We want a robot for our shelf-to-person warehouses that drives under a four-legged rack, lifts it, carries it to the picker and puts it back. Pickers walk too much, and forklifts are too wide for the lanes. The racks exist already: 1.0 m square, 850 mm clear between the legs both ways, resting on two runners 600 mm apart with their underside 290 mm off the floor. Loaded they weigh up to 600 kg, with the centre of mass about 1 m up and as much as 100 mm off the middle. The feet should travel at least 20 mm clear of the floor. Lanes are 1.2 m wide, so a rack can't be swung round in them: the robot has to change direction underneath while the rack keeps its heading.

It should do 1.5 m/s, pick up a rack in 6 seconds or less, and last an 8-hour shift at about 30 lifts an hour, driving half the time and laden for half of that. Our chargers are 48 V and it should dock by itself. Keep the robot under 200 kg, the limit of our service hoist. It works indoors, dry, 5 to 40 °C, IP20, on concrete with joints up to 3 mm high. I'd like it to meet ISO 3691-4; only trained people enter the aisles. If one dies under a rack, we must be able to free it and push it out.

We'll build about 200 a year. It's a middle-priced product: not stripped bare, but no luxuries. We're a sheet-metal and machining shop with a small assembly crew. Small moulds are fine, but there's no money for an injection tool the size of a body panel.

# The design

**What the rack and the lane fix**

The rack's underside is at 290 mm and its feet must rise 20 mm, so I choose 260 mm lowered and a 60 mm stroke. The top meets the runners after 30 mm and lifts the feet by the other 30, less whatever the plate sags.

The robot also has to spin between the legs. The legs' inner corners lie 850/√2 = 601 mm from the middle. A body 690 x 920 mm with 100 mm corners and bowed ends, plus a bumper standing 9 mm proud, measures 708 x 938 mm and swings on a radius of 529 mm. That leaves 72 mm at each leg, and the 1,058 mm circle fits the lane.

For mass I set 160 kg. My first add-up of the pieces comes nearer 180, so I size for 780 kg laden.

**Turning under a rack that stands still**

Two steered drive units could travel sideways and need no turntable. But each needs a steering motor, and a steered wheel of 195 x 50 mm sweeps a 201 mm circle where lift and battery must go. I take two fixed drive wheels and a turning top. The wheels sit at mid-length, so the robot spins about the turntable's own axis. With the axle 330 mm off centre, the rack would swing on a 330 mm arc.

A uniform rack has 600 x (1² + 1²)/12 = 100 kg m², and 106 with its load off centre. Turning the rack itself up to 60°/s in one second takes 106 x 1.05 = 111 Nm; holding it still takes less. A 25 Nm gearmotor through 24:144 teeth gives 25 x 6 x 0.95 = 142 Nm. The teeth are on the outer ring of a bought slewing bearing, rated at 150 kN axially. Nothing electric turns with the plate, so there is no slip ring.

**Keeping the drive wheels loaded**

Two drive wheels and four casters on a rigid chassis would leave a wheel in the air at a floor joint. Springs over the drive wheels fail too: laden they should press with about 0.4 x 780 x 9.81 = 3,060 N, but the empty robot weighs only 1,770 N and would be lifted off its casters.

So each drive wheel shares a rocker with a rear caster, and the two front casters share a cross beam. Three pivots carry the chassis and all six wheels follow the floor. The rocker pins are 150 mm behind the axle. Going forward, with the casters trailing 28 mm, the tyres carry 302/452 x 208/358 = 0.39 of the weight, a little more with the gearmotors' own mass.

Accelerating at 0.7 m/s² with 2% rolling drag takes 546 + 153 = 699 N, or 34 Nm a wheel. The gearmotors give 44 Nm rated and 120 peak. At a friction of 0.3 the tyres pass about 900 N with the load centred, but only about 750 when it sits 100 mm forward. That is 7% above the 699, so the tyres' real friction has to be measured before release. The motor alone is 155 mm long and there are 104 mm between lift box and wheel, so it lies lengthwise and drives through a right-angle reducer. The wheel runs on the reducer's taper roller bearings.

In normal driving the worst pivot is the front one: load 100 mm forward and braking at 0.7 m/s², about 4.8 kN. Each front caster then gets 2.4 kN, against a rating of 300 kg. Rockers are 15 mm and the beam 20 mm S235, laser-cut and milled, with bosses and caster pads welded in. I estimate about 110 MPa at a rocker's pad, still to be tested.

**Lifting 600 kg inside 260 mm**

The height goes like this: 25 mm ground clearance, 8 mm floor, lift plate from 175 to 190, slewing ring to 236, frame to 248, top plate to 258, and 2 mm of mat above it. A scissor with 300 mm arms folded to 60 mm would need 1/tan 11.5° = 4.9 times the load as thrust, and would block the middle, where a camera reads floor codes. Four screws stand round that camera instead.

One motor turns all four through a 120-tooth central gear and 50-tooth screw gears, so they can't get out of step as four motors could. With 40 kg of lifted parts the load is 640 x 9.81 = 6.3 kN. The reducer gives 1.27 x 20 x 0.92 = 23 Nm; through Tr24x5 screws, at 0.32 for gears and threads together, that is 2π x 23 x 0.32/0.005 = 9.2 kN. At 150 rpm the stroke takes 4.8 s. With the load 100 mm off diagonally, one nut carries 3.4 kN at rest, and braking adds up to 600 x 0.7 x 0.8/(4 x 0.102) = 0.8 kN. The 4.2° lead locks itself, and the motor has a brake as well.

If the robot dies with a rack up, it is switched off and one screw is turned by hand; the gears take the other three along. Each screw ends in a 16 mm hexagon that stands 12 mm out under the floor plate and leaves 13 mm to the ground. A ratchet ring spanner on a 600 mm flat bar, at most 12 mm thick, is to come with the robots (it isn't in the model yet) and reaches a hexagon under the bumper from any side. It has to slip the motor's closed brake, 1.3 x 20/0.92 = 28 Nm, and turn the screws, about 6 Nm: 34 Nm in all, or some 60 N at the end of the bar. The full stroke is 12 turns. Between the casters there is room for strokes of about 20° from the front and 50° from the other sides, so it takes 90 to 230 strokes.

Two 25 mm rods in bushed columns take side forces and form both hard stops. The gears need true centres, so the floor's lands are faced and bored in one set-up after welding. The lift's gears are C45, hobbed; housings, hub and columns are turned aluminium.

The top is a 10 mm aluminium plate on a 12 mm frame with eight spokes; leaving out the metal between them saves mass. I estimate 5 mm of sag at the edge with the load off centre and braking.

**Chassis and skin**

The chassis is a laser-cut S235 weldment: an 8 mm floor, a box of 6 mm walls round the lift, and ribs that lead the pivots' loads into the walls. At 200 a year the outlines and cable windows cost no tooling.

The body is two vacuum-formed ABS halves, 3 mm thick, whose walls lean 1.2° to leave the tool. Sheet steel would need many seams at the rounded shoulders. Light bezels and tyres are small enough to mould; the two end panels are printed. The bumper is the largest moulding, about 710 x 360 mm in plan, but it is rubber and needs only a press mould. A formed hood rides on the lift plate and fills the deck opening over the whole stroke, with gaps too narrow for a finger.

**Power, stopping and cables**

On the given duty logic takes 89 W, wheels 66 (2% drag, 80% efficiency, about 1.1 m/s on average) and lift with turntable 16. A 48 V, 36 Ah pack gives 0.8 x 1,728/171 = 8.1 h. Two contact plates at the rear meet the dock.

At each end a scanner stands on a steel bracket and rises through a ledge in the shell. It looks out just above the ledge, a little over 200 mm up. From 1.5 m/s the robot stops in 0.15 x 1.5 + 1.5²/(2 x 0.7) = 1.83 m, inside a 2.7 m field. Between legs and at the dock it keeps to 0.1 m/s and stops in 12 mm; the foam behind the bumper gives 17 at the ends. It thins round the corners and there is none along the sides, so the overtravel that a spin needs there must still be worked out.

Drives hang on the chassis walls. Cables run in saddles and through lined windows, with free spans at the rockers and U loops at the lift.

**Assembly and service**

Weld, machine and coat the chassis; fit the servo drives, seats, hub and columns; then gears, screw stations and lift motor from above; then rockers, beam and wheels; then lift plate, slewing ring and hood; then the rest of the electrics, bumpers and battery; last shells, deck covers and top. To service it, put the lift down, lift out the loose mat and undo eight M8 screws; the top comes off upward, and covers, shells and battery follow once their own screws are out.

**Check against the brief**

- Fit under the rack and in the lane: met, 708 x 938 x 260 mm, swing 1,058 mm.
- 600 kg, 100 mm off centre: met for lift force; stresses to be tested. I estimate that a wheel unloads at 0.9 m/s² lengthwise, so the 0.7 limit has little in hand. If power fails on the move, the brakes close. At 3.2 Nm they would pull with up to 2 x 3.2 x 20/0.0975 = 1,310 N, or 1.7 m/s² where the floor grips, and in reverse, with the load aft, the front casters would lift. So the wheel motors have brakes that slip at 0.7 to 1.0 Nm. With the gears' friction and 153 N of drag, the weakest pair gives 2 x 0.7 x 20/(0.0975 x 0.92) + 153 = 465 N and the strongest 599 N: 0.60 to 0.77 m/s² laden. The longest stop is 0.15 x 1.5 + 1.5²/(2 x 0.60) = 2.1 m. With only 1% drag the weakest pair would give 389 N, or 0.50 m/s², and the stop would take 2.5 m, still inside the 2.7 m field; to be tested. Each brake takes about 300 J at such a stop and is ordered for 400. Parked laden, the weakest pair holds 287 N, a slope of 3.7%, so ramps may have 3% at most, and the controller takes them laden only forward, at no more than 1 m/s.
- Feet 20 mm clear: 30 less 5 of sag gives 25 mm; sag to be tested.
- Rack keeps its heading: the torque is there, 142 Nm rated and 280 peak against 111 plus the bearing's friction; how closely the heading holds is to be tested.
- 1.5 m/s: met, 150 rpm x π x 0.195/60 = 1.53 m/s.
- 6 s: to be tested. The stroke takes 4.8 s at full speed, but a switch slows the lift over the last 6 mm, which may take 1.7 s at most.
- 8 hours: 8.1 on paper, to be tested. That leaves 0.8 x 1,728/8 - 171 = 1.8 W in hand, which the PL d scanners may use up; the pack's size must be checked again with them. Laden on every run I expect about 6.5.
- Under 200 kg: to be tested on the scale; the pieces add up to about 180 kg, and guards and bigger scanners come on top.
- 48 V: the pack's 15 LiFePO4 cells give 48 V nominal and 15 x 3.65 = 54.8 V when full. Whether your chargers stop there isn't shown; I need their charging data. Docking: the contact plates are there; finding the dock is to be tested.
- 3 mm joints: to be tested on the move; from rest I estimate a friction of 0.39 is needed with the load centred and about twice that with it 100 mm forward, and I count on 0.3: missed. There the controller backs off and takes the joint with a run-up. Whether the 0.1 m/s allowed between legs is enough for that has to be tried; if it isn't, the casters must get bigger wheels.
- IP20: missed. The deck's gaps keep a finger out, but the arches leave 13.5 mm over the tyres, which lets a 12.5 mm test ball in, and the floor is open round wheels and casters. Sheet-metal guards must close off the electrics from both; how they clear the rockers has to be worked out, and they add mass.
- 5 to 40 °C: to be tested, above all how hot drives and battery get under the shells at 40 °C, and what the pack still gives at 5 °C.
- ISO 3691-4: missed. Scanners this small reach PL b, and they look just over 200 mm up, above a person lying down. Below that only the bumpers act and, at the front alone, an unrated camera, so the aisles must stay closed to untrained people. The scanners must give way to PL d ones that look out low enough to see that person; these are bigger and dearer, and room must be made for them, as battery and tray leave only about 70 mm to the shell.
- Dead robot: without hand lowering, a raised rack could only be pushed out with the robot, which wouldn't be free of it. So the spanner lowers the rack onto its feet first, at 34 Nm; then an outside 24 V pack and a held button free the wheel brakes, and the robot is pushed out alone. To be tested, with the torque at which the lift's brake really slips.
- No body-sized injection tool: met; the bumper's mould is as wide as the body, but it is a press mould.
- Middle price: not costed; the parts list has to be priced before release.
- 200 a year in your shop: not shown; the hours of welding, machining and assembly per robot have to be added up.

The model that follows doesn't have the guards and the PL d scanners yet. Both hold up its release, as does the trial of the run-up, and until the scanners are changed and the wheel brakes tested it mustn't run with anyone in the aisles.

design.py (build123d, millimetres) builds the pieces and their assembly, and ends with product, the parts list, where each made piece names the folder of its shop programs. Its other words: bodies: what moves as one, the first standing still; joins: how the copies of a body hold; joints: a tree, each at 0 in the pose drawn; stops: copies that meet at the end of a range; couples: gears, screws, belts and cables; rolls: how it runs on the floor; cables: drawn only; order: each copy with the way it comes from, and how far; show: about six seconds of the product at work; along: threaded on before the wire is fixed; carries: the load of its use; yearly: how many are made in a year; spec: the ratings, loads, sizes and flows of such a product; drives: what moves each axis; tools: tool points with their payload; unit: two parts of one bought reducer or screw. Part 1 of 4:

FILE: design.py
"""Rack lifting warehouse robot for 600 kg: differential drive on rockers, four-screw lift, turning top plate."""

import functools
import math

from build123d import *


def polar(r, angle):
    return r * math.cos(math.radians(angle)), r * math.sin(math.radians(angle))


def bolt_circle(d, count, start=45):
    return [polar(d / 2, start + 360 * k / count) for k in range(count)]


def corners(x, y):
    return [(x, y), (-x, y), (-x, -y), (x, -y)]


def around(centres, pattern):
    return [(x + u, y + v) for x, y in centres for u, v in pattern]


SIDES = (1, -1)  # the robot's left and right
ENDS = (0, 180)  # front and rear
CLEAR = {3: 3.4, 4: 4.5, 5: 5.5, 6: 6.6, 8: 9}  # ISO 273, medium
PITCH = {3: 0.5, 4: 0.7, 5: 0.8, 6: 1, 8: 1.25}  # ISO 261, coarse
SUNK = 2.24  # head over thread, ISO 10642
LEAD_IN = 0.5
PILOT_PLAY = 0.05
DOWEL_D, DOWEL_L, DOWEL_SEAT = 6, 16, 5.98  # ISO 2338 m6, pressed into reamed holes
DOWEL_SLIP, DOWEL_DEPTH, DOWEL_SLOT = DOWEL_D + PILOT_PLAY, DOWEL_L / 2 + 2, 8  # in the piece that comes off
SHEET_T = 2
PLATE_T, BEAM_T = 15, 20  # rockers and lift plate; caster beam

# Body
WIDTH, LENGTH, CORNER_R, BOW_R = 690, 920, 100, 1700
GROUND, SKIRT_TOP, RIM_Z, HEIGHT = 25, 70, 228, 260
SHELL_T, SEAM = 3, 0.6
# The shoulder: height, set-back of the sides, set-back of the ends, corner radius
SHOULDER = [(186, 2.5, 2.5, 97.5), (193, 2.8, 5, 97), (200, 3.4, 12, 96), (207, 5, 24, 94), (214, 8.5, 39, 91), (220, 13, 54, 87), (225, 19, 69, 83), (RIM_Z, 24, 80, 80), (233, 36, 104, 72)]
WALL_DRAFT = SHOULDER[0][1] / (SHOULDER[0][0] - SKIRT_TOP)  # to leave the tool
LEDGE_Z, SCOOP_R, SCOOP_BLEND, RIM_BLEND = 199, 40, 12, 8
SCOOP = [(LEDGE_Z, 256, 80), (250, 346, 98)]  # height, half width, set-back
HATCH = (50, 125, 50)  # set-backs and corner radius of the opening under the deck covers
ARCH_R = 107
ARCH_RISE = 4  # leaves 5.6 over the tyre at the rocker's stop
CREASE, CREASE_R = (3.9, 216.7), 6  # a shallow flute along each shoulder: set-back and height of its axis
LIDAR_Y, LIDAR_NOTCH, NOTCH_BEVEL, NOTCH_DISH, DISH_DEPTH = -418, (62, 52, 10), 1.2, (76, 58, 10), 1
LIDAR_D, LIDAR_TOP, LIDAR_WINDOW, LIDAR_SEAM, LIDAR_EDGE = 45, 241, (203, 224), 1, 2.5
LIDAR_BODY, LIDAR_BODY_H, LIDAR_SCREWS = 54, 48, [(20, 20), (-20, 20)]
PANEL_W, PANEL_TOP, PANEL_R, PANEL_BACK, PANEL_GAP = 142, 129, 26, 2, 1
PANEL_RIM, PANEL_RECESS, PANEL_BLEND = 2.5, 12, 2
BUTTON_X, BUTTON_Z, BUTTON_HOLE = 42, 104, 22.3  # IEC 60947-5-1 panel hole
STOP_D, RESET_D, BUTTON_TRAVEL, WINDOW = 36, 30, 3, (38, 20)
STOP_COLLAR, STOP_RISE = 20, 40  # the head stands 9 proud of the shell: a flat hand latches it, and fingers can twist it
GREY_D, GREY_COLLAR, GREY_RISE, GREY_FLUTES, CAMERA_NOSE = 26, 15, 23, 16, 17
PANEL_SCREWS = [(0, 17), (0, -17)]
TAPPING_PILOT = 2.3
LAMP_X, LAMP_Z, LAMP_D, LAMP_THREAD = 157, 144, 22, 19
LAMP_HOLE = LAMP_THREAD + 0.3
LIGHT_Z, LIGHT_H, LIGHT_R, LIGHT_ENDS, LIGHT_DEPTH, RIM_W = 139, 42, 10, (246, 320), 55, 149
LIGHT_ANGLE = 52  # from straight ahead
LENS_R, LENS_T, LENS_H, LENS_ARC, LENS_CORNER = 95, 3, 33, 95, 6
BEZEL_BACK, BEZEL_H, BEZEL_ARC, BEZEL_DRAFT, BEZEL_POST = 93, 54, 116, 2.5, 6
BEZEL_SEAT = CORNER_R - SHELL_T - WALL_DRAFT * (LIGHT_Z - SKIRT_TOP) - 0.15
LED_X, LED_BOARD, LED_SCREWS, BOARD_T = 70, (110, 52), [(40, 21), (-40, -21)], 1.6
BUMPER_TOP, BUMPER_FOOT = 2, 9  # proud of the shell
BUMPER_BOND, BUMPER_FLANGE, BUMPER_WEB = 14, 2, 3  # the lip swings on the web, free of the bonded flange
TAPE_T, TAPE_H, TAPE_Z, TAPE_LEAD_Y, TAPE_LEAD_HOLE = 3, 16, 41, 255, 8
TAPE_LEAD_Z = 45
CUSHION_T, CUSHION_H, CUSHION_END = 22, 20, 350  # two layers of open-cell foam behind the tape switch give 17 of overtravel
COVER_PLAN = (28, 101, 66)
TOP_PLAN, TOP_T, TOP_BEVEL, MAT_BACK = (10, 82, 70), 10, 2, 5
MAT_T, MAT_RECESS, MAT_PLAY = 4, 2, 0.3  # the mat lies in the plate and hides its screws
FRAME_PLAN, FRAME_T = (26, 104, 60), 12
FRAME_RIM, FRAME_HUB, SPOKE_W, SPOKE_R, SPOKE_START = 24, (400, 210), 60, 20, 22.5
TOP_Z = HEIGHT - MAT_T + MAT_RECESS - TOP_T
MAT_Z = HEIGHT - MAT_T
FRAME_Z = TOP_Z - FRAME_T
RIM_SCREWS = corners(307, 185) + corners(140, 338)
FRAME_RELIEF = (391, 8)  # beyond this radius the corners pass over the lidars

# Chassis
FLOOR_T, FLOOR_BACK, CARRIER_T, CARRIER_TOP = 8, 4, 3, 78
FLOOR_Z = GROUND + FLOOR_T
FLOOR_PLAN = (FLOOR_BACK, FLOOR_BACK + CUSHION_T, CORNER_R - FLOOR_BACK)
WALL_T, WALL_X, WALL_Y = 6, 193, 225  # inner faces
RAIL_X, RAIL_W, RAIL_L, RAIL_SCREW_Y = 201, 20, 690, 335
EYE_Y, EYE_COLLAR_HOLE, EYE_HOOK_HOLE = 255, 22, 60  # M8 threads for DIN 580 lifting eyes, which go in through top plate and deck once the mat is out
EYES = corners(RAIL_X, EYE_Y)
CROSS_RAIL_W = 50
RAIL_Z = RIM_Z - SHELL_T - FLOOR_T
WALL_H = RAIL_Z - FLOOR_Z
HAND_HOLE, SIDE_WAY, FRONT_WAY, TOP_WAY, WINDOW_R = (110, 90), (70, 60), (38, 44), (50, 24), 8
SIDE_WINDOWS = {SIDE_WAY: [(s * 170, 85) for s in SIDES], HAND_HOLE: [(0, 125)]}  # place and height
FRONT_WINDOWS = {FRONT_WAY: [(s * 165, z) for z in (108, 176) for s in SIDES], TOP_WAY: [(0, 192)]}
GROMMET_T, GROMMET_LIP = 1.5, 3
GUSSET = [(0, 0), (135, 0), (135, 12), (82, 20), (32, 98), (26, WALL_H), (0, WALL_H)]  # from the front seat up to the cross rail
GUSSET_X, RIB_R = 54, 40
WHEEL_BAY = (255, 86)
POSTS, POST_AF = corners(310, 210), 12
POST_H = RIM_Z - SHELL_T - FLOOR_Z
COVER_SCREWS = POSTS + corners(RAIL_X, RAIL_SCREW_Y)

# Running gear
WHEEL_D, WHEEL_W, WHEEL_X, HUB_D = 195, 50, 328, 150
AXLE_Z = WHEEL_D / 2
TYRE_EDGE, NOTCHES, NOTCH = 6, 48, (4, 3, 18)  # width, depth, length
HUB_DISH, POCKET_OUTER, POCKET_R, POCKET_FLOOR = (138, 2), 53, (6.5, 12), 1
HUB_HOLLOW, HUB_PILOT, WHEEL_PCD = (130, 10), 40, 63
HUB_RIB = (180, 36)  # knurled; the tyre is an even skin round it
WHEEL_SCREWS = bolt_circle(WHEEL_PCD, 8, 0)

# Rockers and casters
REDUCER_X, REDUCER_PILOT, REDUCER_PCD, EYE_D = 283, 90, 106, 132
REDUCER_SCREWS = bolt_circle(REDUCER_PCD, 8, 22.5)
ROCKER_X = REDUCER_X + PLATE_T / 2
# The rocker pins lie at axle height, nearer the wheels than the casters, so the tyres carry 0.41 of the laden weight (0.38 in reverse).
# With 600 kg 1.0 m up, centred or 100 off centre: at a friction of 0.3 the tyres pass 1.0 or 0.77 m/s2; a wheel unloads at 2.0 or 0.9 m/s2
# lengthwise and at 2.3 or 1.4 sideways. The controller keeps to 0.7 lengthwise and 0.5 sideways.
# Ramps may have 3% at most, which the wheel brakes hold. Laden, it takes them forward at up to 1 m/s, and uphill it accelerates by as much less as the inertial sensor reads slope.
PIVOT_Y, PIVOT_Z, ROCK = 150, 95, 3
OUTRIGGER = [(0, 0), (139, 0), (139, 28), (78, 28), (10, 100), (0, 100)]  # from the side wall, behind each rocker's seat
SEAT_RIB, SEAT_RIB_Y = [(0, 0), (100, 0), (100, 24), (78, 28), (10, 84), (0, 84)], 96  # and ahead of it
MOTOR_TILT = 1  # keeps the motor's tail off the floor plate
PIN_D, PIN_PLAY, PIN_HEAD = 20, 0.04, (26, 4)
CLIP_GROOVE, CLIP_SLOT, CLIP_T = 19, 1.3, 1.2  # DIN 471, 20 mm
BOSS_D, BOSS_L, BUSH_D, BUSH_FLANGE = 40, 40, 23, 1.5
BUSH_PRESS = 0.05  # ISO 3547 bushes in H7 bores
SEAT_W, SEAT_L, SEAT_BASE, SEAT_LUG, SEAT_SCREWS = 76, 90, 17, 40, corners(28, 33)
SEAT_H, SEAT_DOWELS = PIVOT_Z - FLOOR_Z, [(15, 34), (-15, -34)]
FORK_GAP = BOSS_L + 2 * BUSH_FLANGE + 0.4
SET_SCREW_X = 30
BELLY, HEEL = 25, (25, 43)  # the heel bears on the seat between these distances from the pin
CASTER_Y, REAR_CASTER_X, FRONT_CASTER_X, CASTER_HOLE = 330, 232, 150, 154
CASTERS = [(s * REAR_CASTER_X, CASTER_Y) for s in SIDES] + [(s * FRONT_CASTER_X, -CASTER_Y) for s in SIDES]
CASTER_H, CASTER_D, TRAIL, CASTER_PLATE, CASTER_SCREWS = 110, 75, 28, 6, corners(42, 28)
PAD_IN, PAD_OUT, PAD_W, PAD_T, PAD_R = 54, 73, 80, 10, (6, 28)  # it reaches outboard under the rocker
SOLE = CASTER_H + PAD_T - PIVOT_Z
ROCKER_OUTLINE = [(-130, -55), (-75, -BELLY), (70, -BELLY), (126, SOLE), (202, SOLE), (202, SOLE + 15), (125, 80), (40, 42), (-50, 42), (-135, 58)]
BEAM_SHOULDER = FRONT_CASTER_X - PAD_IN  # the pad is let into the beam and welded to this shoulder too, so the section runs on unnotched
BEAM_OUTLINE = [(60, -BELLY), (BEAM_SHOULDER, SOLE - PAD_T), (BEAM_SHOULDER, SOLE), (190, SOLE), (190, 35), (110, 48)]

# Lift
STROKE, LEAD, SCREW_D, SCREW_TOP = 60, 5, 24, 226  # Tr24x5, ISO 2904
HAND_HEX = (16, 12)  # flats, and how far it stands out under the floor plate: a spanner lowers the rack from a dead robot
MODULE, BACKLASH, CENTRAL_TEETH, SCREW_TEETH = 2, 0.15, 120, 50
GEAR_SPAN = MODULE * (CENTRAL_TEETH + SCREW_TEETH) / 2
STATIONS = corners(0.8 * GEAR_SPAN, 0.6 * GEAR_SPAN)
GEAR_Z, GEAR_W, GEAR_HUB, GEAR_BORE = 65, 18, 33, 22
FOOT_BEARING, FOOT_BEARING_Z, JOURNAL_PRESS = (20, 47, 20.6), 37, 0.01  # 3204, ISO 15, on an m5 journal
GEAR_SEAT_Z = FOOT_BEARING_Z + FOOT_BEARING[2]
BORE_CLIP = (49.5, 1.85, 1.75)  # DIN 472, 47 mm: groove, its width, ring
FACING, LAND_MARGIN, LAND_R = 1, 2, 11  # the lands under housings, hub and columns are faced in one set-up after welding
HOUSING_FLATS, COLUMN_FLATS = 70, 44  # the lands end 18 inside the rails, which leaves room for the cutter's holder
LAND_Z = FLOOR_Z - FACING
FLANGE_T, SPIGOT_H = 9, 3
HOUSING_D, HOUSING_H, HOUSING_FLANGE, HOUSING_SPIGOT, HOUSING_BORE = 60, 31, 88, 50, 41
HOUSING_SCREWS, DRIVER_HOLE = bolt_circle(74, 4), 14  # they go in through holes in the gear
CENTRE_BEARING, CENTRE_PRESS = (100, 125, 13), 0.04  # 61820, ISO 15, clearance C3, in a P7 seat
CENTRE_PLAY = 0.04  # room for the aluminium hub to grow in the clamped inner ring
CENTRE_FLANGE, CENTRE_SPIGOT, CENTRE_BORE, CENTRE_SHOULDER, GEAR_LIP = 140, 86, 76, 106, 119
CENTRE_SCREWS, CAMERA_POSTS = bolt_circle(124, 4), bolt_circle(88, 4)
CLAMP_Z, CLAMP_T, CAMERA_POST_H = GEAR_Z + CENTRE_BEARING[2], 3, 60
CAMERA_Z = CLAMP_Z + CLAMP_T + CAMERA_POST_H
CAMERA_PLATE, CAMERA_SCREWS = 82, [(0, 25), (0, -25)]
GUIDES = [(150, 0), (-150, 0)]
COLUMN_D, COLUMN_FLANGE, COLUMN_BORE, COLUMN_SCREWS = 43, 72, 34, corners(15, 25)
LANDS = {(HOUSING_FLATS, HOUSING_FLANGE): STATIONS, (COLUMN_FLATS, COLUMN_FLANGE): GUIDES}
GUIDE_BUSH, COLUMN_STOP_Z = (25, 28, 50), 115  # ISO 3547
ROD_HEAD, ROD_COUNTERBORE, ROD_THREAD = (32, 22), (15, 8.5), 18  # a loose rod stands on its land, 1 below its place
ROD_SOCKET, ROD_PILOT, KEY_HOLE = (8, 9), (8.2, 13), 20  # an ISO 2936 key holds it through the floor while its screw is tightened
LIFT_Z = 175
LIFT_TOP = LIFT_Z + PLATE_T
LIFT_PLATE, LIFT_EAR, LIFT_OPENING = (344, 270, 32), (-56, 88, 206), 160
NUT_FLANGE, NUT_BODY, NUT_SCREWS = (54, 12), (34, 40), bolt_circle(42, 4)
NUT_HOLE = 5.8  # ISO 273, coarse: nuts and rods find their places before they are screwed tight
LIFT_MOTOR = (0, -GEAR_SPAN)
SERVO_PILOT, SERVO_SCREWS, SERVO_SHAFT = 50, bolt_circle(70, 4), 14  # frame 60 reducer face
SHAFT_SHOULDERS = LIFT_SHOULDER, TURN_SHOULDER = 8, 14  # from that face to the pinion
SERVO_FRAME, SERVO_OFFSET, SERVO_PLUGS = 60, 44, (-135, -165)  # the motor's axis lies so far behind that face; power and encoder plugs
PINION_L, PINION_HUB = 30, 34
BRIDGE_L, BRIDGE_W, BRIDGE_H, BRIDGE_T, BRIDGE_LEG = 146, 92, 65, 13, 16
BRIDGE_SEAT_W, BRIDGE_SEAT_H = SERVO_FRAME + 2, GEAR_Z + GEAR_W + LIFT_SHOULDER - FLOOR_Z  # sunk, so that the motor lies under the hood's rim
BRIDGE_SCREWS, BRIDGE_COUNTERBORE = corners((BRIDGE_L - BRIDGE_LEG) / 2, 38), (11, 3)
BRIDGE_DOWELS = [(s * (BRIDGE_L - BRIDGE_LEG) / 2, 0) for s in SIDES]
SCREW_KEY, SERVO_KEY = (6, 20, 3.5, 2.8), (5, 22, 3, 2.3)  # DIN 6885: width, length, depth in shaft and in hub
SCREW_KEY_Z = 71
LIMIT_X, LIMIT_Y, LIMIT_W, FLAG_Z = -90, -164, 32, 105
LIMIT_HEIGHTS = (FLAG_Z + 6, FLAG_Z + STROKE - 6)
LIMIT_SCREWS, FLAG_SCREWS = [(8, -18), (-8, -18)], [(8, 14), (-8, 14)]
FLAG_AT = (LIMIT_X, -LIFT_PLATE[1] / 2)
SWITCH_D, SWITCH_L, SWITCH_GAP = 12, 60, 2.5

# Turntable
RING_TEETH, TURN_TEETH, RING_GEAR_W, TURN_GEAR_W = 144, 24, 20, 24
TURN_MOTOR = (0, MODULE * (RING_TEETH + TURN_TEETH) / 2)
SLEW_BORE, SLEW_RACE, SLEW_D, SLEW_STEP = 180, 230, 276, 7
SLEW_H = FRAME_Z - LIFT_TOP
SLEW_SEAT, SLEW_BALL = 22, 10
INNER_PCD, OUTER_PCD = 204, 254
INNER_SCREWS, OUTER_SCREWS = bolt_circle(INNER_PCD, 8, SPOKE_START), bolt_circle(OUTER_PCD, 8, SPOKE_START)
INNER_DOWELS, OUTER_DOWELS = bolt_circle(INNER_PCD, 2, 0), bolt_circle(OUTER_PCD, 2, 0)
HOOD, HOOD_Y, HOOD_T, HOOD_DRAFT, HOOD_EDGE = (354, 366, 36), 29, 2.2, 3, 5  # the wall is a 3 sheet, thinned by forming
HOOD_GAP, DECK_GAP, HOOD_POST_H = 3, 5, 38  # the gaps to the ring and to the deck are too narrow for a finger
HOOD_Z = RIM_Z - 1 - STROKE  # fully raised, the rim is still below the deck covers
HOOD_H = LIFT_TOP + HOOD_POST_H + HOOD_T - HOOD_Z
HOOD_POSTS = [(s * x, y) for x, y in ((160, -45), (40, 194)) for s in SIDES]
ZERO_SWITCH = polar(180, SPOKE_START + 45)

# Electrics
BATTERY, BATTERY_Y, BATTERY_FEET, BATTERY_FOOT = (304, 150, 160), 308, [(110, 0), (-110, 0)], 16  # 15 prismatic cells of 148 x 91 x 27
RETAINER_X, RETAINER_W, RETAINER_L, RETAINER_EAR, FOAM = 77, 110, 60, 23, (100, 50, 5)
RETAINER_Z = FLOOR_Z + BATTERY[2] + 0.7 * FOAM[2]
RETAINER_SCREWS = [(x, 13.5) for x in (-40, 0, 40)]
BRACKET_Y, BRACKET_W, BRACKET_T, BRACKET_FOOT, SHELF_W, SHELF_Z = -428, 140, 4, 34, 60, 146
BRACKET_SCREWS = [(s * 62, BRACKET_Y + 24) for s in SIDES]
FOOT_NOTCH = 10  # lets the driver up to the lidar's screws
SERVICE_PLATE, RELEASE_X, RELEASE_D, SOCKET_X, SOCKET_D = (44, 48, 4), -8, 16, 12, 8
CONTACT_TURN, CONTACT_BACK, CONTACT_PROUD = 4.6, 5, 1  # along the rear bow, and behind the shell's face
CONTACT_PAD, CONTACT_WINDOW, CONTACT_BLOCK = (64, 32, 5), (70, 38, 8), (80, 46, 26)
CONTACT_SCREWS, CONTACT_STUD = [(s * 18, 0) for s in SIDES], 12
CONTACT_BRACKET_W, CONTACT_FEET = 50, [(s * 17, 24) for s in SIDES]
TRAY_L, TRAY_W, TRAY_LIP, TRAY_POST_H = 478, 120, 18, 120
TRAY_Y, TRAY_Z = -CASTER_Y + 2, FLOOR_Z + TRAY_POST_H
TRAY_TOP = TRAY_Z + SHEET_T
TRAY_POSTS = corners(230, 45)
EAR_T, EAR_L = 4, 12
DRIVE, CONTROLLER, CONVERTER = (140, 76, 32), (174, 84, 36), (100, 64, 34)  # over the ears, width, height
SAFETY_RELAY, RELAY_AT, RELAY_FOOT = (67.5, 100, 115), (279, -306), 2  # three modules of 22.5, upright on a rail
TERMINAL_Y, TERMINAL_H, TERMINAL_PITCH = 40, 107, 9
DIN_RAIL, DIN_RAIL_L, DIN_SCREWS = (35, 27, 7.5, 1), 90, [(s * 38, 0) for s in SIDES]  # EN 60715 TH35-7.5; the screws' heads are the end stops
FUSE_BLOCK, CONTACTOR, PRECHARGE, RADIO, IMU = (140, 66, 36), (110, 44, 44), (80, 34, 20), (110, 40, 24), (62, 36, 16)
AFT_UNIT, MID_UNIT, FORE_UNIT = (145, 172), (-10, 192), (-150, 188)  # on the side walls: place and height
FRONT_DRIVE_X, FRONT_DRIVE_Z, TURN_DRIVE = 102, 142, (140, 105)
CONTROLLER_X, CONVERTER_X, IO_X = 0, 150, -164
IO_BOARD, IO_SCREWS, IO_POST_H = (120, 84), corners(55, 37), 8
IO_PLUGS = {
    "rear right": (-40, 32), "rear left": (-26, 32), "zero": (-8, 32), "low": (8, 32), "high": (24, 32), "relay": (40, 32),
    "front right": (-40, -32), "front left": (-26, -32), "controller": (14, -32), "supply": (40, -32),
}
LED_PLUGS = {"supply": (0, 16), "lamp": (0, -16)}
SADDLE_BASE, SADDLE_EYE, SADDLE_T = (20, 16, 1), (21, 15), 1.2
FLOOR_SADDLES = {0: corners(80, 45), 90: [(0, 180)]}  # by their heading
OUTER_SADDLES, INNER_SADDLES = [(55, 205)], [(-80, 152), (80, 152)]
GEAR_SADDLES = [(-100, 100), (100, 100)]  # these keep the lift motor's cables off the gears
LOOP_SADDLE, MOTOR_SADDLE_X = (-66, 130), -98  # at the fixed and the moving end of the lift's cable loop
RAIL_SADDLE_Y, TRAY_SADDLE, TAPE_SADDLE = 310, (215, -346), (235, 50)
SPEAKER_AT, SPEAKER_HOLE, SPEAKER_SCREWS = (-287, -325), 56, corners(26.5, 26.5)


def ears(size):
    """From the middle of a boxed unit to each of its two screws."""
    return [s * (size[0] - EAR_L) / 2 for s in SIDES]


def under(places, holes):
    """Where the holes of placed pieces meet the floor plate."""
    return [tuple((place * Pos(*hole)).position)[:2] for place in places for hole in holes]


PIVOTS = [Location((ROCKER_X, PIVOT_Y, PIVOT_Z)), Location((-ROCKER_X, PIVOT_Y, PIVOT_Z), (0, 0, 180)), Location((0, -CASTER_Y, PIVOT_Z), (0, 0, -90))]
SIDE_TAPS = [(y + e, z) for (y, z), size in ((AFT_UNIT, DRIVE), (FORE_UNIT, RADIO), (MID_UNIT, PRECHARGE)) for e in ears(size)]
FRONT_TAPS = [(s * FRONT_DRIVE_X, FRONT_DRIVE_Z + e) for s in SIDES for e in ears(DRIVE)]
REAR_TAPS = {4: [(TURN_DRIVE[0], TURN_DRIVE[1] + e) for e in ears(DRIVE)], 5: around([(RETAINER_X, RETAINER_Z)], RETAINER_SCREWS)}
RAIL_TAPS = {5: [(0, s * RAIL_SCREW_Y) for s in SIDES], 8: [(0, s * EYE_Y) for s in SIDES]}
LIFT_TAPS = {8: INNER_SCREWS, 5: HOOD_POSTS, 4: around([FLAG_AT], FLAG_SCREWS)}
CONTACT_R = BOW_R - CONTACT_BACK - CONTACT_PROUD - CONTACT_BLOCK[2]
CONTACT_BRACKETS = [Pos(0, LENGTH / 2 - BOW_R) * Rot(0, 0, 180 - s * CONTACT_TURN) * Pos(0, -CONTACT_R) for s in SIDES]
CONTACT_TAPS = under(CONTACT_BRACKETS, CONTACT_FEET)
TRAY_NUTS = [(CONTROLLER_X + e, 0) for e in ears(CONTROLLER)] + [(CONVERTER_X, e) for e in ears(CONVERTER)]
END_SCREWS = [(s * x, s * y) for s in SIDES for x, y in BRACKET_SCREWS]
FOOT_SCREWS = around([(LIMIT_X, LIMIT_Y)], LIMIT_SCREWS)
FLANGE_SCREWS = around(STATIONS, HOUSING_SCREWS) + CENTRE_SCREWS + around(GUIDES, COLUMN_SCREWS)
FLOOR_TAPS = {
    8: under(PIVOTS, SEAT_SCREWS),
    6: FLANGE_SCREWS + around([LIFT_MOTOR], BRIDGE_SCREWS) + POSTS,
    5: END_SCREWS + FOOT_SCREWS + CONTACT_TAPS + around([(0, TRAY_Y)], TRAY_POSTS),
    4: around([SPEAKER_AT], SPEAKER_SCREWS) + around([RELAY_AT], DIN_SCREWS),
}
FLOOR_DOWELS = under(PIVOTS, SEAT_DOWELS) + around([LIFT_MOTOR], BRIDGE_DOWELS)


# Features


def rod(d, z0, z1, at=((0, 0),), mode=Mode.ADD):
    with Locations(*[(x, y, (z0 + z1) / 2) for x, y in at]):
        Cylinder(d / 2, abs(z1 - z0), mode=mode)


def bore(d, z0, z1, at=((0, 0),)):
    rod(d, z0, z1, at, Mode.SUBTRACT)


def block(x0, x1, y0, y1, z0, z1, mode=Mode.ADD):
    with Locations(((x0 + x1) / 2, (y0 + y1) / 2, (z0 + z1) / 2)):
        Box(abs(x1 - x0), abs(y1 - y0), abs(z1 - z0), mode=mode)


def hexagon(flats, z0, z1, mode=Mode.ADD):
    with BuildSketch(Plane.XY.offset(z0)) as outline:
        RegularPolygon(flats / 2, 6, major_radius=False)
    extrude(outline.sketch, z1 - z0, mode=mode)


def two_flats(across, d, z0, z1):
    for s in SIDES:
        block(s * across / 2, s * d, -d, d, z0, z1, Mode.SUBTRACT)


def countersinks(size, z, at, flip=0):
    with Locations(*[Location((x, y, z), (flip, 0, 0)) for x, y in at]):
        CounterSinkHole(CLEAR[size] / 2, SUNK * size / 2, counter_sink_angle=90)


def dowel_slot(place, z=0):
    """Takes the second of a bought unit's two dowels, which lie along x."""
    with BuildSketch(Plane.XY.offset(z)) as slot:
        with Locations(place):
            SlotOverall(DOWEL_SLOT, DOWEL_SLIP)
    return slot.sketch


def stepped(z, steps, hollow=False):
    """The line (r, z) of a turned outside or bore, from z up through steps (diameter, top); edges that stand out are chamfered."""
    way, line = -1 if hollow else 1, []
    for k, (d, top) in enumerate(steps):
        low, high = (not 0 <= n < len(steps) or way * (d - steps[n][0]) > 4 * LEAD_IN for n in (k - 1, k + 1))
        line += [(d / 2 - way * LEAD_IN, z), (d / 2, z + LEAD_IN)] if low else [(d / 2, z)]
        line += [(d / 2, top - LEAD_IN), (d / 2 - way * LEAD_IN, top)] if high else [(d / 2, top)]
        z = top
    return line


def turned(z, outside, inside=None):
    inner = stepped(z, inside, hollow=True) if inside else [(0, z), (0, outside[-1][1])]
    with BuildSketch(Plane.XZ) as half:
        Polygon(*stepped(z, outside), *inner[::-1], align=None)
    revolve(half.sketch, Axis.Z)


def folded(line, width, thickness=SHEET_T):
    """Sheet bent along a line (y, z) through the middle of its thickness; the inner radius is one thickness."""
    with BuildSketch(Plane.YZ) as profile:
        with BuildLine():
            FilletPolyline(*line, radius=1.5 * thickness)
        trace(line_width=thickness)
    extrude(profile.sketch, width / 2, both=True)


def corner_of(side, end, r):
    """Centre of a corner of the plan, and the angle at which the bow leaves it."""
    x = WIDTH / 2 - side - r
    turn = math.asin(x / (BOW_R - end - r))
    return x, LENGTH / 2 - BOW_R + (BOW_R - end - r) * math.cos(turn), turn


def plan(z, side, end=None, r=None):
    """The body's outline at height z, set back at the sides and at the bowed ends."""
    end, r = side if end is None else end, r or CORNER_R - side
    x, y, turn = corner_of(side, end, r)
    u, v = x + r * math.sin(turn), y + r * math.cos(turn)
    with BuildSketch(Plane.XY.offset(z)) as outline:
        with BuildLine():
            for s in SIDES:
                Line((s * (x + r), -s * y), (s * (x + r), s * y))
                RadiusArc((s * (x + r), s * y), (s * u, s * v), -r)
                RadiusArc((s * u, s * v), (-s * u, s * v), end - BOW_R)
                RadiusArc((-s * u, s * v), (-s * (x + r), s * y), -r)
        make_face()
    return outline.sketch


def inset(outline, by):
    side, end, r = outline
    return side + by, end + by, r - by


def gear_outline(teeth, z):
    """Involute teeth of 20 degrees, ISO 53, the first on +x."""
    pitch = MODULE * teeth / 2
    base, root, tip = pitch * math.cos(math.radians(20)), pitch - 1.25 * MODULE, pitch + MODULE

    def involute(r):
        angle = math.acos(min(base / r, 1))
        return math.tan(angle) - angle

    def flank(r, tooth, hand):
        half = (math.pi * MODULE / 2 - BACKLASH) / (2 * pitch) + involute(pitch) - involute(r)
        return polar(r, 360 * tooth / teeth + hand * math.degrees(half))

    edges = []
    for k in range(teeth):
        edges += [Edge.make_three_point_arc(*(flank(r, k, -1) for r in (root, pitch, tip))), Edge.make_line(flank(tip, k, -1), flank(tip, k, 1))]
        edges += [Edge.make_three_point_arc(*(flank(r, k, 1) for r in (tip, pitch, root))), Edge.make_line(flank(root, k, 1), flank(root, k + 1, -1))]
    return Pos(0, 0, z) * Face(Wire(edges))


def keyed_bore(d, key, z0, z1):
    with BuildSketch(Plane.XZ) as half:
        Polygon((0, z0), *stepped(z0, [(d, z1)], hollow=True), (0, z1), align=None)
    revolve(half.sketch, Axis.Z, mode=Mode.SUBTRACT)
    block(0, d / 2 + key[3], -key[0] / 2, key[0] / 2, z0, z1, Mode.SUBTRACT)


def key_shape(d, key, z, mode):
    with BuildSketch(Plane.YZ.offset(d / 2 - key[2])) as slot:
        with Locations((0, z)):
            SlotOverall(key[1], key[0], rotation=90)
    extrude(slot.sketch, key[0], mode=mode)


def on_wall(x, y, z, heading, lean=0):
    """A place on the shell: z points out of it, y up."""
    out = Vector(*polar(1, heading), lean)
    return Plane((x, y, z), x_dir=Vector(0, 0, 1).cross(out), z_dir=out)


CORNER_X, CORNER_Y, _ = corner_of(0, 0, CORNER_R)
LAMP_BOW = BOW_R - WALL_DRAFT * (LAMP_Z - SKIRT_TOP)
LAMP_TURN = math.asin(LAMP_X / LAMP_BOW)
LAMP_PLANES = [on_wall(s * LAMP_X, BOW_R - LENGTH / 2 - LAMP_BOW * math.cos(LAMP_TURN), LAMP_Z, s * math.degrees(LAMP_TURN) - 90, WALL_DRAFT) for s in SIDES]
PANEL_PLANE = on_wall(0, BRACKET_Y, BUTTON_Z, -90)
CONTACT_PLANE = on_wall(0, 0, BUTTON_Z, -90)
CONTACT_X = (BOW_R - SHELL_T) * math.sin(math.radians(CONTACT_TURN))


# Skin


def scoop(wall):
    """The hollow across one end, through which the lidar looks."""
    (z0, half0, end0), (z1, half1, end1) = SCOOP
    wider, deeper = (wall * (math.hypot(1, run / (z1 - z0)) - run / (z1 - z0)) for run in (half1 - half0, end1 - end0))
    with BuildPart() as hollow:
        for z, half, end in SCOOP:
            with BuildSketch(Plane.XY.offset(z - wall)) as level:
                with Locations((0, -LENGTH / 2)):
                    Rectangle(2 * (half + wider), LENGTH / 3)
                with Locations((0, BOW_R - LENGTH / 2)):
                    Circle(BOW_R - end - deeper, mode=Mode.SUBTRACT)
                fillet(level.vertices().group_by(Axis.Y)[-1], SCOOP_R + wall)
        loft(ruled=True)
        fillet(hollow.faces().sort_by(Axis.Z)[0].edges().sort_by(Axis.Y)[1:], SCOOP_BLEND + wall)
    return hollow.part


@functools.cache
def hull(wall=0):
    """The white body as one solid; with a wall, the room inside it."""
    rows = SHOULDER
    if wall:
        slopes = [[(b[i] - a[i]) / (b[0] - a[0]) for i in (1, 2)] for a, b in zip(rows, rows[1:])]
        steep = [[math.hypot(1, 0.4 * below + 0.6 * above) for below, above in zip(*pair)] for pair in zip(slopes, slopes[1:])]
        rows = [(z, side + wall * s, end + wall * e, r - wall) for (z, side, end, r), (s, e) in zip(rows, [(1, 1), *steep, steep[-1]])]
    with BuildPart() as body:
        loft([plan(SKIRT_TOP, wall), plan(*rows[0])], ruled=True)
        loft([plan(*row) for row in rows])
        add([scoop(wall).rotate(Axis.Z, end) for end in ENDS], mode=Mode.SUBTRACT)
        fillet(body.edges(Select.NEW).filter_by_position(Axis.Z, 0, rows[-1][0] - 0.1), SCOOP_BLEND - wall)
        split(bisect_by=Plane.XY.offset(RIM_Z - wall), keep=Keep.BOTTOM)
        fillet(body.faces().sort_by(Axis.Z)[-1].edges(), RIM_BLEND - wall)
        with Locations(*[(s * (WIDTH / 2 - CREASE[0]), 0, CREASE[1]) for s in SIDES]):
            Cylinder(CREASE_R + wall, LENGTH, rotation=(90, 0, 90), mode=Mode.SUBTRACT)
    return body.part


def arch_outline():
    with BuildSketch(Plane.YZ) as arch:
        with Locations((0, AXLE_Z / 2 + ARCH_RISE)):
            SlotCenterToCenter(AXLE_Z, 2 * ARCH_R, rotation=90)
    return arch.sketch


def panel_outline(gap):
    with BuildSketch(PANEL_PLANE) as outline:
        with Locations((0, SKIRT_TOP - BUTTON_Z)):
            RectangleRounded(PANEL_W + 2 * gap, 2 * (PANEL_TOP - SKIRT_TOP + gap), PANEL_R + gap)
    return outline.sketch


def light_outlines(s):
    """A corner's window is cut from the end and from the side; the two cuts meet."""
    outlines = []
    for plane in (on_wall(s * (LIGHT_ENDS[0] + LIGHT_DEPTH), -LENGTH / 2, LIGHT_Z, -90), on_wall(s * WIDTH / 2, -LIGHT_ENDS[1] - LIGHT_DEPTH, LIGHT_Z, 90 - 90 * s)):
        with BuildSketch(plane) as outline:
            RectangleRounded(2 * LIGHT_DEPTH, LIGHT_H, LIGHT_R)
        outlines.append(outline.sketch)
    return outlines


@functools.cache
def make_shell():
    with BuildPart() as shell:
        add(hull())
        add(hull(SHELL_T), mode=Mode.SUBTRACT)
        split(bisect_by=Plane.XZ.offset(SEAM / 2))
        extrude(plan(RAIL_Z, *HATCH), HEIGHT, mode=Mode.SUBTRACT)
        extrude(arch_outline(), WIDTH, both=True, mode=Mode.SUBTRACT)
        extrude(panel_outline(PANEL_GAP), CORNER_R, mode=Mode.SUBTRACT)
        for s in SIDES:
            for outline in light_outlines(s):
                extrude(outline, -LIGHT_DEPTH, mode=Mode.SUBTRACT)
        with BuildSketch(*LAMP_PLANES):
            Circle(LAMP_HOLE / 2)
        extrude(amount=2 * SHELL_T, both=True, mode=Mode.SUBTRACT)
        with BuildSketch(Plane.XY.offset(LEDGE_Z)):
            with Locations((0, LIDAR_Y)):
                RectangleRounded(*LIDAR_NOTCH)
        extrude(amount=-2 * SHELL_T, mode=Mode.SUBTRACT)
        with BuildSketch(Plane.XY.offset(LEDGE_Z - DISH_DEPTH)):
            with Locations((0, LIDAR_Y)):
                RectangleRounded(*NOTCH_DISH)
        extrude(amount=SHELL_T, mode=Mode.SUBTRACT)
        dish = shell.faces().filter_by(Plane.XY).filter_by_position(Axis.Z, LEDGE_Z - DISH_DEPTH - 0.01, LEDGE_Z - DISH_DEPTH + 0.01)[0]
        chamfer(dish.inner_wires()[0].edges(), NOTCH_BEVEL)
        bore(CLEAR[6], RAIL_Z, RIM_Z, COVER_SCREWS)  # wide, for the shell grows with heat
    return shell.part


def contact_outline(s):
    with BuildSketch(on_wall(s * CONTACT_X, -LENGTH / 2, BUTTON_Z, -90)) as outline:
        RectangleRounded(*CONTACT_WINDOW)
    return outline.sketch


def make_rear_shell():
    with BuildPart() as shell:
        add(make_shell())
        for s in SIDES:
            extrude(contact_outline(s), -CONTACT_BLOCK[2], mode=Mode.SUBTRACT)  # the dock's sprung fingers reach in here
    return shell.part


def bumper_room():
    """What the bumper leaves free: the chassis, the tape switch, and the slit between lip and flange."""
    with BuildPart() as room:
        extrude(plan(GROUND, FLOOR_BACK - TAPE_T - LEAD_IN), SKIRT_TOP - BUMPER_WEB - GROUND)
        extrude(plan(SKIRT_TOP - BUMPER_BOND, FLOOR_BACK - BUMPER_FLANGE), BUMPER_BOND, mode=Mode.SUBTRACT)
        extrude(plan(GROUND, FLOOR_BACK), SKIRT_TOP - GROUND)
    return room.part


def make_bumper():
    with BuildPart() as bumper:
        loft([plan(GROUND, -BUMPER_FOOT), plan(SKIRT_TOP - BUMPER_TOP, -BUMPER_TOP), plan(SKIRT_TOP, -LEAD_IN)], ruled=True)
        add(bumper_room(), mode=Mode.SUBTRACT)
        split(bisect_by=Plane.XZ.offset(ARCH_R))
    return bumper.part


def band(z, height, outer, inner):
    """A strip round one end of the body, from wheel to wheel."""
    with BuildPart() as strip:
        extrude(plan(z, *outer), height)
        extrude(plan(z, *inner), height, mode=Mode.SUBTRACT)
        split(bisect_by=Plane.XZ.offset(ARCH_R))
    return strip.part


def make_bumper_carrier():
    with BuildPart() as carrier:
        add(band(FLOOR_Z, CARRIER_TOP - FLOOR_Z, FLOOR_PLAN, inset(FLOOR_PLAN, CARRIER_T)))
        block(-PANEL_W / 2 - PANEL_GAP, PANEL_W / 2 + PANEL_GAP, -LENGTH, 0, SKIRT_TOP - PANEL_GAP, CARRIER_TOP, Mode.SUBTRACT)
        with Locations((0, -TAPE_LEAD_Y, TAPE_LEAD_Z)):
            Cylinder(TAPE_LEAD_HOLE / 2, WIDTH, rotation=(0, 90, 0), mode=Mode.SUBTRACT)
    return carrier.part


def make_tape_switch():
    return band(TAPE_Z - TAPE_H / 2, TAPE_H, [FLOOR_BACK - TAPE_T], [FLOOR_BACK - 0.1])


def make_bumper_cushion():
    """A crescent between the carrier and the tape switch."""
    with BuildPart() as cushion:
        with BuildSketch():
            add(plan(0, FLOOR_BACK))
            split(bisect_by=Plane.XZ.offset(CUSHION_END))
            add(plan(0, *FLOOR_PLAN), mode=Mode.SUBTRACT)
        extrude(amount=CUSHION_H)
    return cushion.part


def curved_pane(r0, r1, height, arc, corner, draft=0):
    flare = (r1 - r0) * math.tan(math.radians(draft))
    with BuildPart() as pane:
        with BuildSketch(Plane.XZ.rotated((0, 0, -arc / 2))):
            Polygon((r0, -height / 2), (r1, -height / 2 - flare), (r1, height / 2 + flare), (r0, height / 2), align=None)
        revolve(axis=Axis.Z, revolution_arc=arc)
        fillet(pane.edges().filter_by(GeomType.LINE).filter_by(Axis.Z, reverse=True), corner)
    return pane.part


def make_light_lens():
    return curved_pane(LENS_R, LENS_R + LENS_T, LENS_H, LENS_ARC, LENS_CORNER)


def corner_seat():
    """The room inside a corner of the shell, less the adhesive."""
    with BuildPart() as room:
        Cone(BEZEL_SEAT + WALL_DRAFT * BEZEL_H, BEZEL_SEAT - WALL_DRAFT * BEZEL_H, 2 * BEZEL_H, rotation=(0, 0, 180))
    return room.part


def lens_pocket():
    with BuildPart() as pocket:
        add(curved_pane(BEZEL_BACK - 1, LENS_R, LENS_H - 5, LENS_ARC - 5, LENS_CORNER, BEZEL_DRAFT))
        add(curved_pane(LENS_R - 0.1, CORNER_R, LENS_H + 0.6, LENS_ARC + 0.4, LENS_CORNER, BEZEL_DRAFT))
    return pocket.part


def make_light_bezel():
    with BuildPart() as bezel:
        add(curved_pane(BEZEL_BACK, CORNER_R, BEZEL_H, BEZEL_ARC, LENS_CORNER, BEZEL_DRAFT))  # the flange, bonded behind the wall
        add(corner_seat(), mode=Mode.INTERSECT)
        with BuildPart():  # the rim that shows in the window
            with BuildSketch(Plane.YZ.offset(CORNER_R / 2)):
                RectangleRounded(RIM_W - 0.3, LIGHT_H - 0.3, LIGHT_R)
            extrude(amount=CORNER_R / 2, taper=0.6)
            rod(2 * (LENS_R + LENS_T) - 1, -BEZEL_H, BEZEL_H, mode=Mode.INTERSECT)
            bore(2 * BEZEL_BACK + 1, -BEZEL_H, BEZEL_H)
        add(lens_pocket(), mode=Mode.SUBTRACT)
        with BuildPart():  # posts for the board
            with BuildSketch(Plane.YZ.offset(LED_X)):
                with Locations(*LED_SCREWS):
                    Circle(BEZEL_POST / 2)
            extrude(amount=CORNER_R - LED_X, taper=-0.6)
            rod(2 * BEZEL_BACK + 1, -BEZEL_H, BEZEL_H, mode=Mode.INTERSECT)
        with BuildSketch(Plane.YZ.offset(LED_X)):
            with Locations(*LED_SCREWS):
                Circle(TAPPING_PILOT / 2 + 0.05)
        extrude(amount=13, taper=0.5, mode=Mode.SUBTRACT)
    return bezel.part


def make_panel():
    with BuildPart() as panel:
        extrude(panel_outline(0), CORNER_R)
        extrude(plan(SKIRT_TOP + 0.3, PANEL_BACK), PANEL_TOP, mode=Mode.INTERSECT)
        with BuildPart(mode=Mode.SUBTRACT) as recess:
            extrude(Pos(0, PANEL_RECESS - LENGTH / 2 - BRACKET_Y) * panel_outline(-PANEL_RIM), PANEL_RECESS)
            fillet(recess.edges().group_by(Axis.Y)[-1], PANEL_BLEND)
        with BuildSketch(PANEL_PLANE):
            RectangleRounded(*WINDOW, 1)
            for x, d in ((BUTTON_X, STOP_D), (-BUTTON_X, RESET_D)):
                with Locations((x, 0)):
                    Circle(d / 2 + 1.5)
        extrude(amount=CORNER_R, mode=Mode.SUBTRACT)
        with BuildSketch(PANEL_PLANE):
            with Locations(*PANEL_SCREWS):
                Circle(TAPPING_PILOT / 2)
        extrude(amount=8.6, mode=Mode.SUBTRACT)
    return panel.part


def deck_cover(end):
    with BuildPart() as cover:
        extrude(plan(0, *COVER_PLAN), SHEET_T)
        with BuildSketch():
            with Locations((0, HOOD_Y)):
                RectangleRounded(HOOD[0] + 2 * DECK_GAP, HOOD[1] + 2 * DECK_GAP, HOOD[2] + DECK_GAP)
        extrude(amount=SHEET_T, mode=Mode.SUBTRACT)
        bore(CLEAR[6], 0, SHEET_T, COVER_SCREWS)
        bore(EYE_COLLAR_HOLE, 0, SHEET_T, EYES)
        split(bisect_by=Plane.XZ.rotated((0, 0, end)).offset(SEAM / 2))
    return cover.part


def make_front_deck_cover():
    return deck_cover(ENDS[0])


def make_rear_deck_cover():
    return deck_cover(ENDS[1])


def make_top_plate():
    with BuildPart() as plate:
        extrude(plan(0, *TOP_PLAN), TOP_T)
        chamfer(plate.edges().group_by(Axis.Z)[-1], TOP_BEVEL)
        extrude(plan(TOP_T - MAT_RECESS, *inset(TOP_PLAN, MAT_BACK)), MAT_RECESS, mode=Mode.SUBTRACT)
        countersinks(8, TOP_T - MAT_RECESS, OUTER_SCREWS)
        bore(6, 0, TOP_T, RIM_SCREWS)
        bore(EYE_HOOK_HOLE, 0, TOP_T, EYES)
    return plate.part


def make_grip_mat():
    with BuildPart() as mat:
        extrude(plan(0, *inset(TOP_PLAN, MAT_BACK + MAT_PLAY)), MAT_T)
    return mat.part


def make_plate_frame():
    with BuildPart() as frame:
        extrude(plan(0, *FRAME_PLAN), FRAME_T)
        with BuildSketch() as bays:
            add(plan(0, *inset(FRAME_PLAN, FRAME_RIM)))
            Circle(FRAME_HUB[0] / 2, mode=Mode.SUBTRACT)
            with PolarLocations(LENGTH / 4, 8, SPOKE_START):
                Rectangle(LENGTH / 2, SPOKE_W, mode=Mode.SUBTRACT)
            spoke_edges = bays.edges().filter_by(GeomType.LINE).filter_by(Axis.Y, reverse=True)
            fillet(spoke_edges.vertices(), SPOKE_R)
            Circle(FRAME_HUB[1] / 2)
        extrude(amount=FRAME_T, mode=Mode.SUBTRACT)
        with BuildSketch():
            Circle(LENGTH / 2)
            Circle(FRAME_RELIEF[0], mode=Mode.SUBTRACT)
        extrude(amount=FRAME_RELIEF[1], mode=Mode.SUBTRACT)
        bore(CLEAR[8], 0, FRAME_T, OUTER_SCREWS)
        bore(DOWEL_SLIP, 0, FRAME_T, OUTER_DOWELS[:1])
        extrude(dowel_slot(OUTER_DOWELS[1]), DOWEL_DEPTH, mode=Mode.SUBTRACT)
        countersinks(6, 0, RIM_SCREWS, flip=180)
        bore(5, 0, FRAME_T, [ZERO_SWITCH])
    return frame.part


# Chassis


def land_outlines():
    with BuildSketch() as lands:
        Circle((CENTRE_FLANGE + LAND_MARGIN) / 2)
        for (flats, flange), places in LANDS.items():
            with Locations(*places):
                RectangleRounded(flats + LAND_MARGIN, flange + 3 * LAND_MARGIN, LAND_R)
    return lands.sketch


def make_floor_plate():
    with BuildPart() as floor:
        extrude(plan(0, *FLOOR_PLAN), FLOOR_T)
        with BuildSketch():
            with Locations(*[(s * WIDTH / 2, 0) for s in SIDES]):
                RectangleRounded(WIDTH - 2 * WHEEL_BAY[0], 2 * WHEEL_BAY[1], 20)
        extrude(amount=FLOOR_T, mode=Mode.SUBTRACT)
        bore(CASTER_HOLE, 0, FLOOR_T, CASTERS)
        bore(CENTRE_SPIGOT, 0, FLOOR_T)
        bore(HOUSING_SPIGOT, 0, FLOOR_T, STATIONS)
        bore(KEY_HOLE, 0, FLOOR_T, GUIDES)
        bore(SPEAKER_HOLE, 0, FLOOR_T, [SPEAKER_AT])
        bore(BATTERY_FOOT + 1, 0, FLOOR_T, around([(0, BATTERY_Y)], BATTERY_FEET))
        for size, places in FLOOR_TAPS.items():
            bore(size, 0, FLOOR_T, places)
        bore(DOWEL_SEAT, 0, FLOOR_T, FLOOR_DOWELS)
        extrude(Pos(0, 0, FLOOR_T) * land_outlines(), -FACING, mode=Mode.SUBTRACT)
    return floor.part


def wall_plate(length, windows, taps):
    """A wall of the lift's box, lying flat: y is the height over the ground."""
    with BuildPart() as wall:
        with BuildSketch():
            with Locations((0, FLOOR_Z + WALL_H / 2)):
                Rectangle(length, WALL_H)
            for size, places in windows.items():
                with Locations(*places):
                    RectangleRounded(*size, WINDOW_R, mode=Mode.SUBTRACT)
        extrude(amount=WALL_T)
        for size, places in taps.items():
            bore(size, 0, WALL_T, places)
    return wall.part

def make_side_wall():
    return wall_plate(2 * (WALL_Y + WALL_T), SIDE_WINDOWS, {4: SIDE_TAPS})


def make_front_bulkhead():
    return wall_plate(2 * WALL_X, FRONT_WINDOWS, {4: FRONT_TAPS})


def make_rear_bulkhead():
    return wall_plate(2 * WALL_X, {}, REAR_TAPS)


def rib(points, rounded):
    """An upright web on the floor plate; the corners with the given numbers are rounded."""
    with BuildPart() as web:
        with BuildSketch() as outline:
            Polygon(*points, align=None)
            fillet([outline.vertices().sort_by_distance((*points[k], 0))[0] for k in rounded], RIB_R)
        extrude(amount=WALL_T / 2, both=True)
    return web.part


def make_gusset():
    return rib(GUSSET, rounded=(3, 4))


def make_top_rail():
    with BuildPart() as rail:
        block(-RAIL_W / 2, RAIL_W / 2, -RAIL_L / 2, RAIL_L / 2, 0, FLOOR_T)
        for size, places in RAIL_TAPS.items():
            bore(size, 0, FLOOR_T, places)
    return rail.part


def make_cross_rail():
    """Lies on the front bulkhead and takes the gussets' thrust to the side walls."""
    half = RAIL_X - RAIL_W / 2
    with BuildPart() as rail:
        block(-half, half, -CROSS_RAIL_W / 2, CROSS_RAIL_W / 2, 0, FLOOR_T)
    return rail.part


def make_outrigger():
    """Carries the rear bulkhead on, under the rocker, out to the bumper carrier."""
    return rib(OUTRIGGER, rounded=(3,))


def make_seat_rib():
    return rib(SEAT_RIB, rounded=(3,))


def make_shell_post():
    with BuildPart() as post:
        hexagon(POST_AF, 0, POST_H)
        bore(6, 0, 15)
        bore(5, POST_H - 12, POST_H)
    return post.part


# Rockers, beam and wheels


def seat_outline():
    """The extruded section of the seat, about the pin."""
    with BuildSketch(Plane.YZ) as section:
        with Locations((0, -SEAT_H)):
            Rectangle(SEAT_L, SEAT_BASE, align=(Align.CENTER, Align.MIN))
            Rectangle(SEAT_LUG, SEAT_H, align=(Align.CENTER, Align.MIN))
        fillet(section.vertices().group_by(Axis.Y)[1].sort_by(Axis.X)[1:3], 3)
        Circle(SEAT_LUG / 2)
    return section.sketch


def make_pivot_seat():
    with BuildPart() as seat:
        extrude(seat_outline(), SEAT_W / 2, both=True)
        block(-FORK_GAP / 2, FORK_GAP / 2, -SEAT_L, SEAT_L, SEAT_BASE - SEAT_H, SEAT_LUG, Mode.SUBTRACT)
        Cylinder(PIN_D / 2, SEAT_W, rotation=(0, 90, 0), mode=Mode.SUBTRACT)
        chamfer(seat.faces().sort_by(Axis.X)[-1].inner_wires()[0].edges(), LEAD_IN)
        bore(CLEAR[8], -SEAT_H, 0, SEAT_SCREWS)
        bore(DOWEL_SLIP, -SEAT_H, 0, SEAT_DOWELS)
        bore(6, 0, SEAT_LUG, [(SET_SCREW_X, 0)])
    return seat.part


def make_pivot_pin():
    """Its head bears at z = 0."""
    with BuildPart() as pin:
        turned(-PIN_HEAD[1], [(PIN_HEAD[0], 0), (PIN_D - PIN_PLAY, SEAT_W + 5)])
        with BuildSketch(Plane.XY.offset(SEAT_W + 0.4)):
            Circle(PIN_D)
            Circle(CLIP_GROOVE / 2, mode=Mode.SUBTRACT)
        extrude(amount=CLIP_SLOT, mode=Mode.SUBTRACT)
    return pin.part


def make_pivot_boss():
    with BuildPart() as boss:
        turned(-BOSS_L / 2, [(BOSS_D - 0.1, BOSS_L / 2)], [(BUSH_D, BOSS_L / 2)])
    return boss.part


def heels():
    """Under the boss: at each end of the travel one heel lies flat on the seat's base."""
    inner, outer = (Vector(reach, SEAT_BASE - SEAT_H).rotate(Axis.Z, ROCK) for reach in HEEL)
    half = [(inner.X, inner.Y), (outer.X, outer.Y), (outer.X, 0)]
    return half + [(-x, y) for x, y in half[::-1]]


AXLE_ON_ARM = (-PIVOT_Y, AXLE_Z - PIVOT_Z)
ARM_SCREWS = around([AXLE_ON_ARM], bolt_circle(REDUCER_PCD, 8, 22.5 - MOTOR_TILT))


def make_rocker_arm():
    with BuildPart() as arm:
        with BuildSketch() as outline:
            Polygon(*ROCKER_OUTLINE, align=None)
            fillet(outline.vertices().sort_by(Axis.X)[2:-2], 25)
            Polygon(*heels(), align=None)
            with Locations(AXLE_ON_ARM):
                Circle(EYE_D / 2)
                Circle(REDUCER_PILOT / 2, mode=Mode.SUBTRACT)
            Circle(BOSS_D / 2, mode=Mode.SUBTRACT)
        extrude(amount=PLATE_T / 2, both=True)
        bore(CLEAR[8], -PLATE_T, PLATE_T, ARM_SCREWS)
    return arm.part


def make_caster_beam():
    with BuildPart() as beam:
        with BuildSketch() as outline:
            Polygon(*BEAM_OUTLINE, *[(-x, y) for x, y in BEAM_OUTLINE[::-1]], align=None)
            rows = outline.vertices().group_by(Axis.Y)
            fillet(rows[0] + rows[-1], 25)
            Polygon(*heels(), align=None)
            Circle(BOSS_D / 2, mode=Mode.SUBTRACT)
        extrude(amount=BEAM_T / 2, both=True)
    return beam.part


def make_caster_pad():
    with BuildPart() as pad:
        with BuildSketch() as outline:
            with Locations((-PAD_IN, 0)):
                Rectangle(PAD_IN + PAD_OUT, PAD_W, align=(Align.MIN, Align.CENTER))
            for end, radius in zip((0, -1), PAD_R):
                fillet(outline.vertices().group_by(Axis.X)[end], radius)
        extrude(amount=PAD_T)
        bore(8, 0, PAD_T, CASTER_SCREWS)
    return pad.part


def pocket_outline():
    """One drop-shaped pocket of the wheel, on +x; a wheel screw sits in its narrow end."""
    near, (small, large) = WHEEL_PCD / 2, POCKET_R
    angle = 90 + math.degrees(math.asin((large - small) / (POCKET_OUTER - near)))
    (a, b), (c, d) = polar(small, angle), polar(large, angle)
    with BuildSketch(Plane.XY.offset(POCKET_FLOOR)) as drop:
        with BuildLine():
            ThreePointArc((near + a, b), (near - small, 0), (near + a, -b))
            Line((near + a, -b), (POCKET_OUTER + c, -d))
            ThreePointArc((POCKET_OUTER + c, -d), (POCKET_OUTER + large, 0), (POCKET_OUTER + c, d))
            Line((POCKET_OUTER + c, d), (near + a, b))
        make_face()
    return drop.sketch


def make_wheel_hub():
    half = WHEEL_W / 2
    seat = HUB_HOLLOW[1] - half
    with BuildPart() as hub:
        rod(HUB_D, -half, half)
        Cylinder(HUB_RIB[0] / 2, HUB_RIB[1])
        bore(HUB_DISH[0], half - HUB_DISH[1], half)
        bore(HUB_HOLLOW[0], -half, seat)
        bore(HUB_PILOT, seat, seat + 6)
        chamfer(hub.edges().filter_by(GeomType.CIRCLE).group_by(SortBy.RADIUS)[0].sort_by(Axis.Z)[0], LEAD_IN)
        for k in range(len(WHEEL_SCREWS)):
            extrude(pocket_outline().rotate(Axis.Z, 360 * k / len(WHEEL_SCREWS)), half, dir=(0, 0, 1), mode=Mode.SUBTRACT)
        bore(CLEAR[6], seat, POCKET_FLOOR, WHEEL_SCREWS)
    return hub.part


def make_tyre():
    width, depth, length = NOTCH
    with BuildPart() as tyre:
        Cylinder(WHEEL_D / 2, WHEEL_W)
        fillet(tyre.edges().filter_by(GeomType.CIRCLE), TYRE_EDGE)
        Hole(HUB_D / 2)
        Cylinder(HUB_RIB[0] / 2, HUB_RIB[1], mode=Mode.SUBTRACT)
        with Locations(*[(0, 0, s * WHEEL_W / 2) for s in SIDES]):
            with PolarLocations(WHEEL_D / 2, NOTCHES, 180 / NOTCHES):
                Box(2 * depth, width, 2 * length, mode=Mode.SUBTRACT)
    return tyre.part


# Lift and turntable


def make_bearing_housing():
    seat = FOOT_BEARING_Z - LAND_Z
    with BuildPart() as housing:
        turned(-SPIGOT_H, [(HOUSING_SPIGOT - PILOT_PLAY, 0), (HOUSING_FLANGE, FLANGE_T), (HOUSING_D, HOUSING_H)], [(HOUSING_BORE, seat), (FOOT_BEARING[1], HOUSING_H)])
        bore(BORE_CLIP[0], seat + FOOT_BEARING[2], seat + FOOT_BEARING[2] + BORE_CLIP[1])
        two_flats(HOUSING_FLATS, HOUSING_FLANGE, 0, FLANGE_T)
        bore(CLEAR[6], 0, FLANGE_T, HOUSING_SCREWS)
    return housing.part


def make_centre_hub():
    top = CLAMP_Z - LAND_Z - 0.2  # short of the bearing, so that the ring clamps it
    with BuildPart() as hub:
        turned(-SPIGOT_H, [(CENTRE_SPIGOT - PILOT_PLAY, 0), (CENTRE_FLANGE, FLANGE_T), (CENTRE_SHOULDER, GEAR_Z - LAND_Z), (CENTRE_BEARING[0] - CENTRE_PLAY, top)], [(CENTRE_BORE, top)])
        bore(CLEAR[6], 0, FLANGE_T, CENTRE_SCREWS)
        bore(5, top - 12, top, CAMERA_POSTS)
    return hub.part


def make_clamp_ring():
    with BuildPart() as ring:
        rod(CENTRE_SHOULDER, 0, CLAMP_T)
        bore(CENTRE_BORE - 2, 0, CLAMP_T)
        bore(CLEAR[5], 0, CLAMP_T, CAMERA_POSTS)
    return ring.part
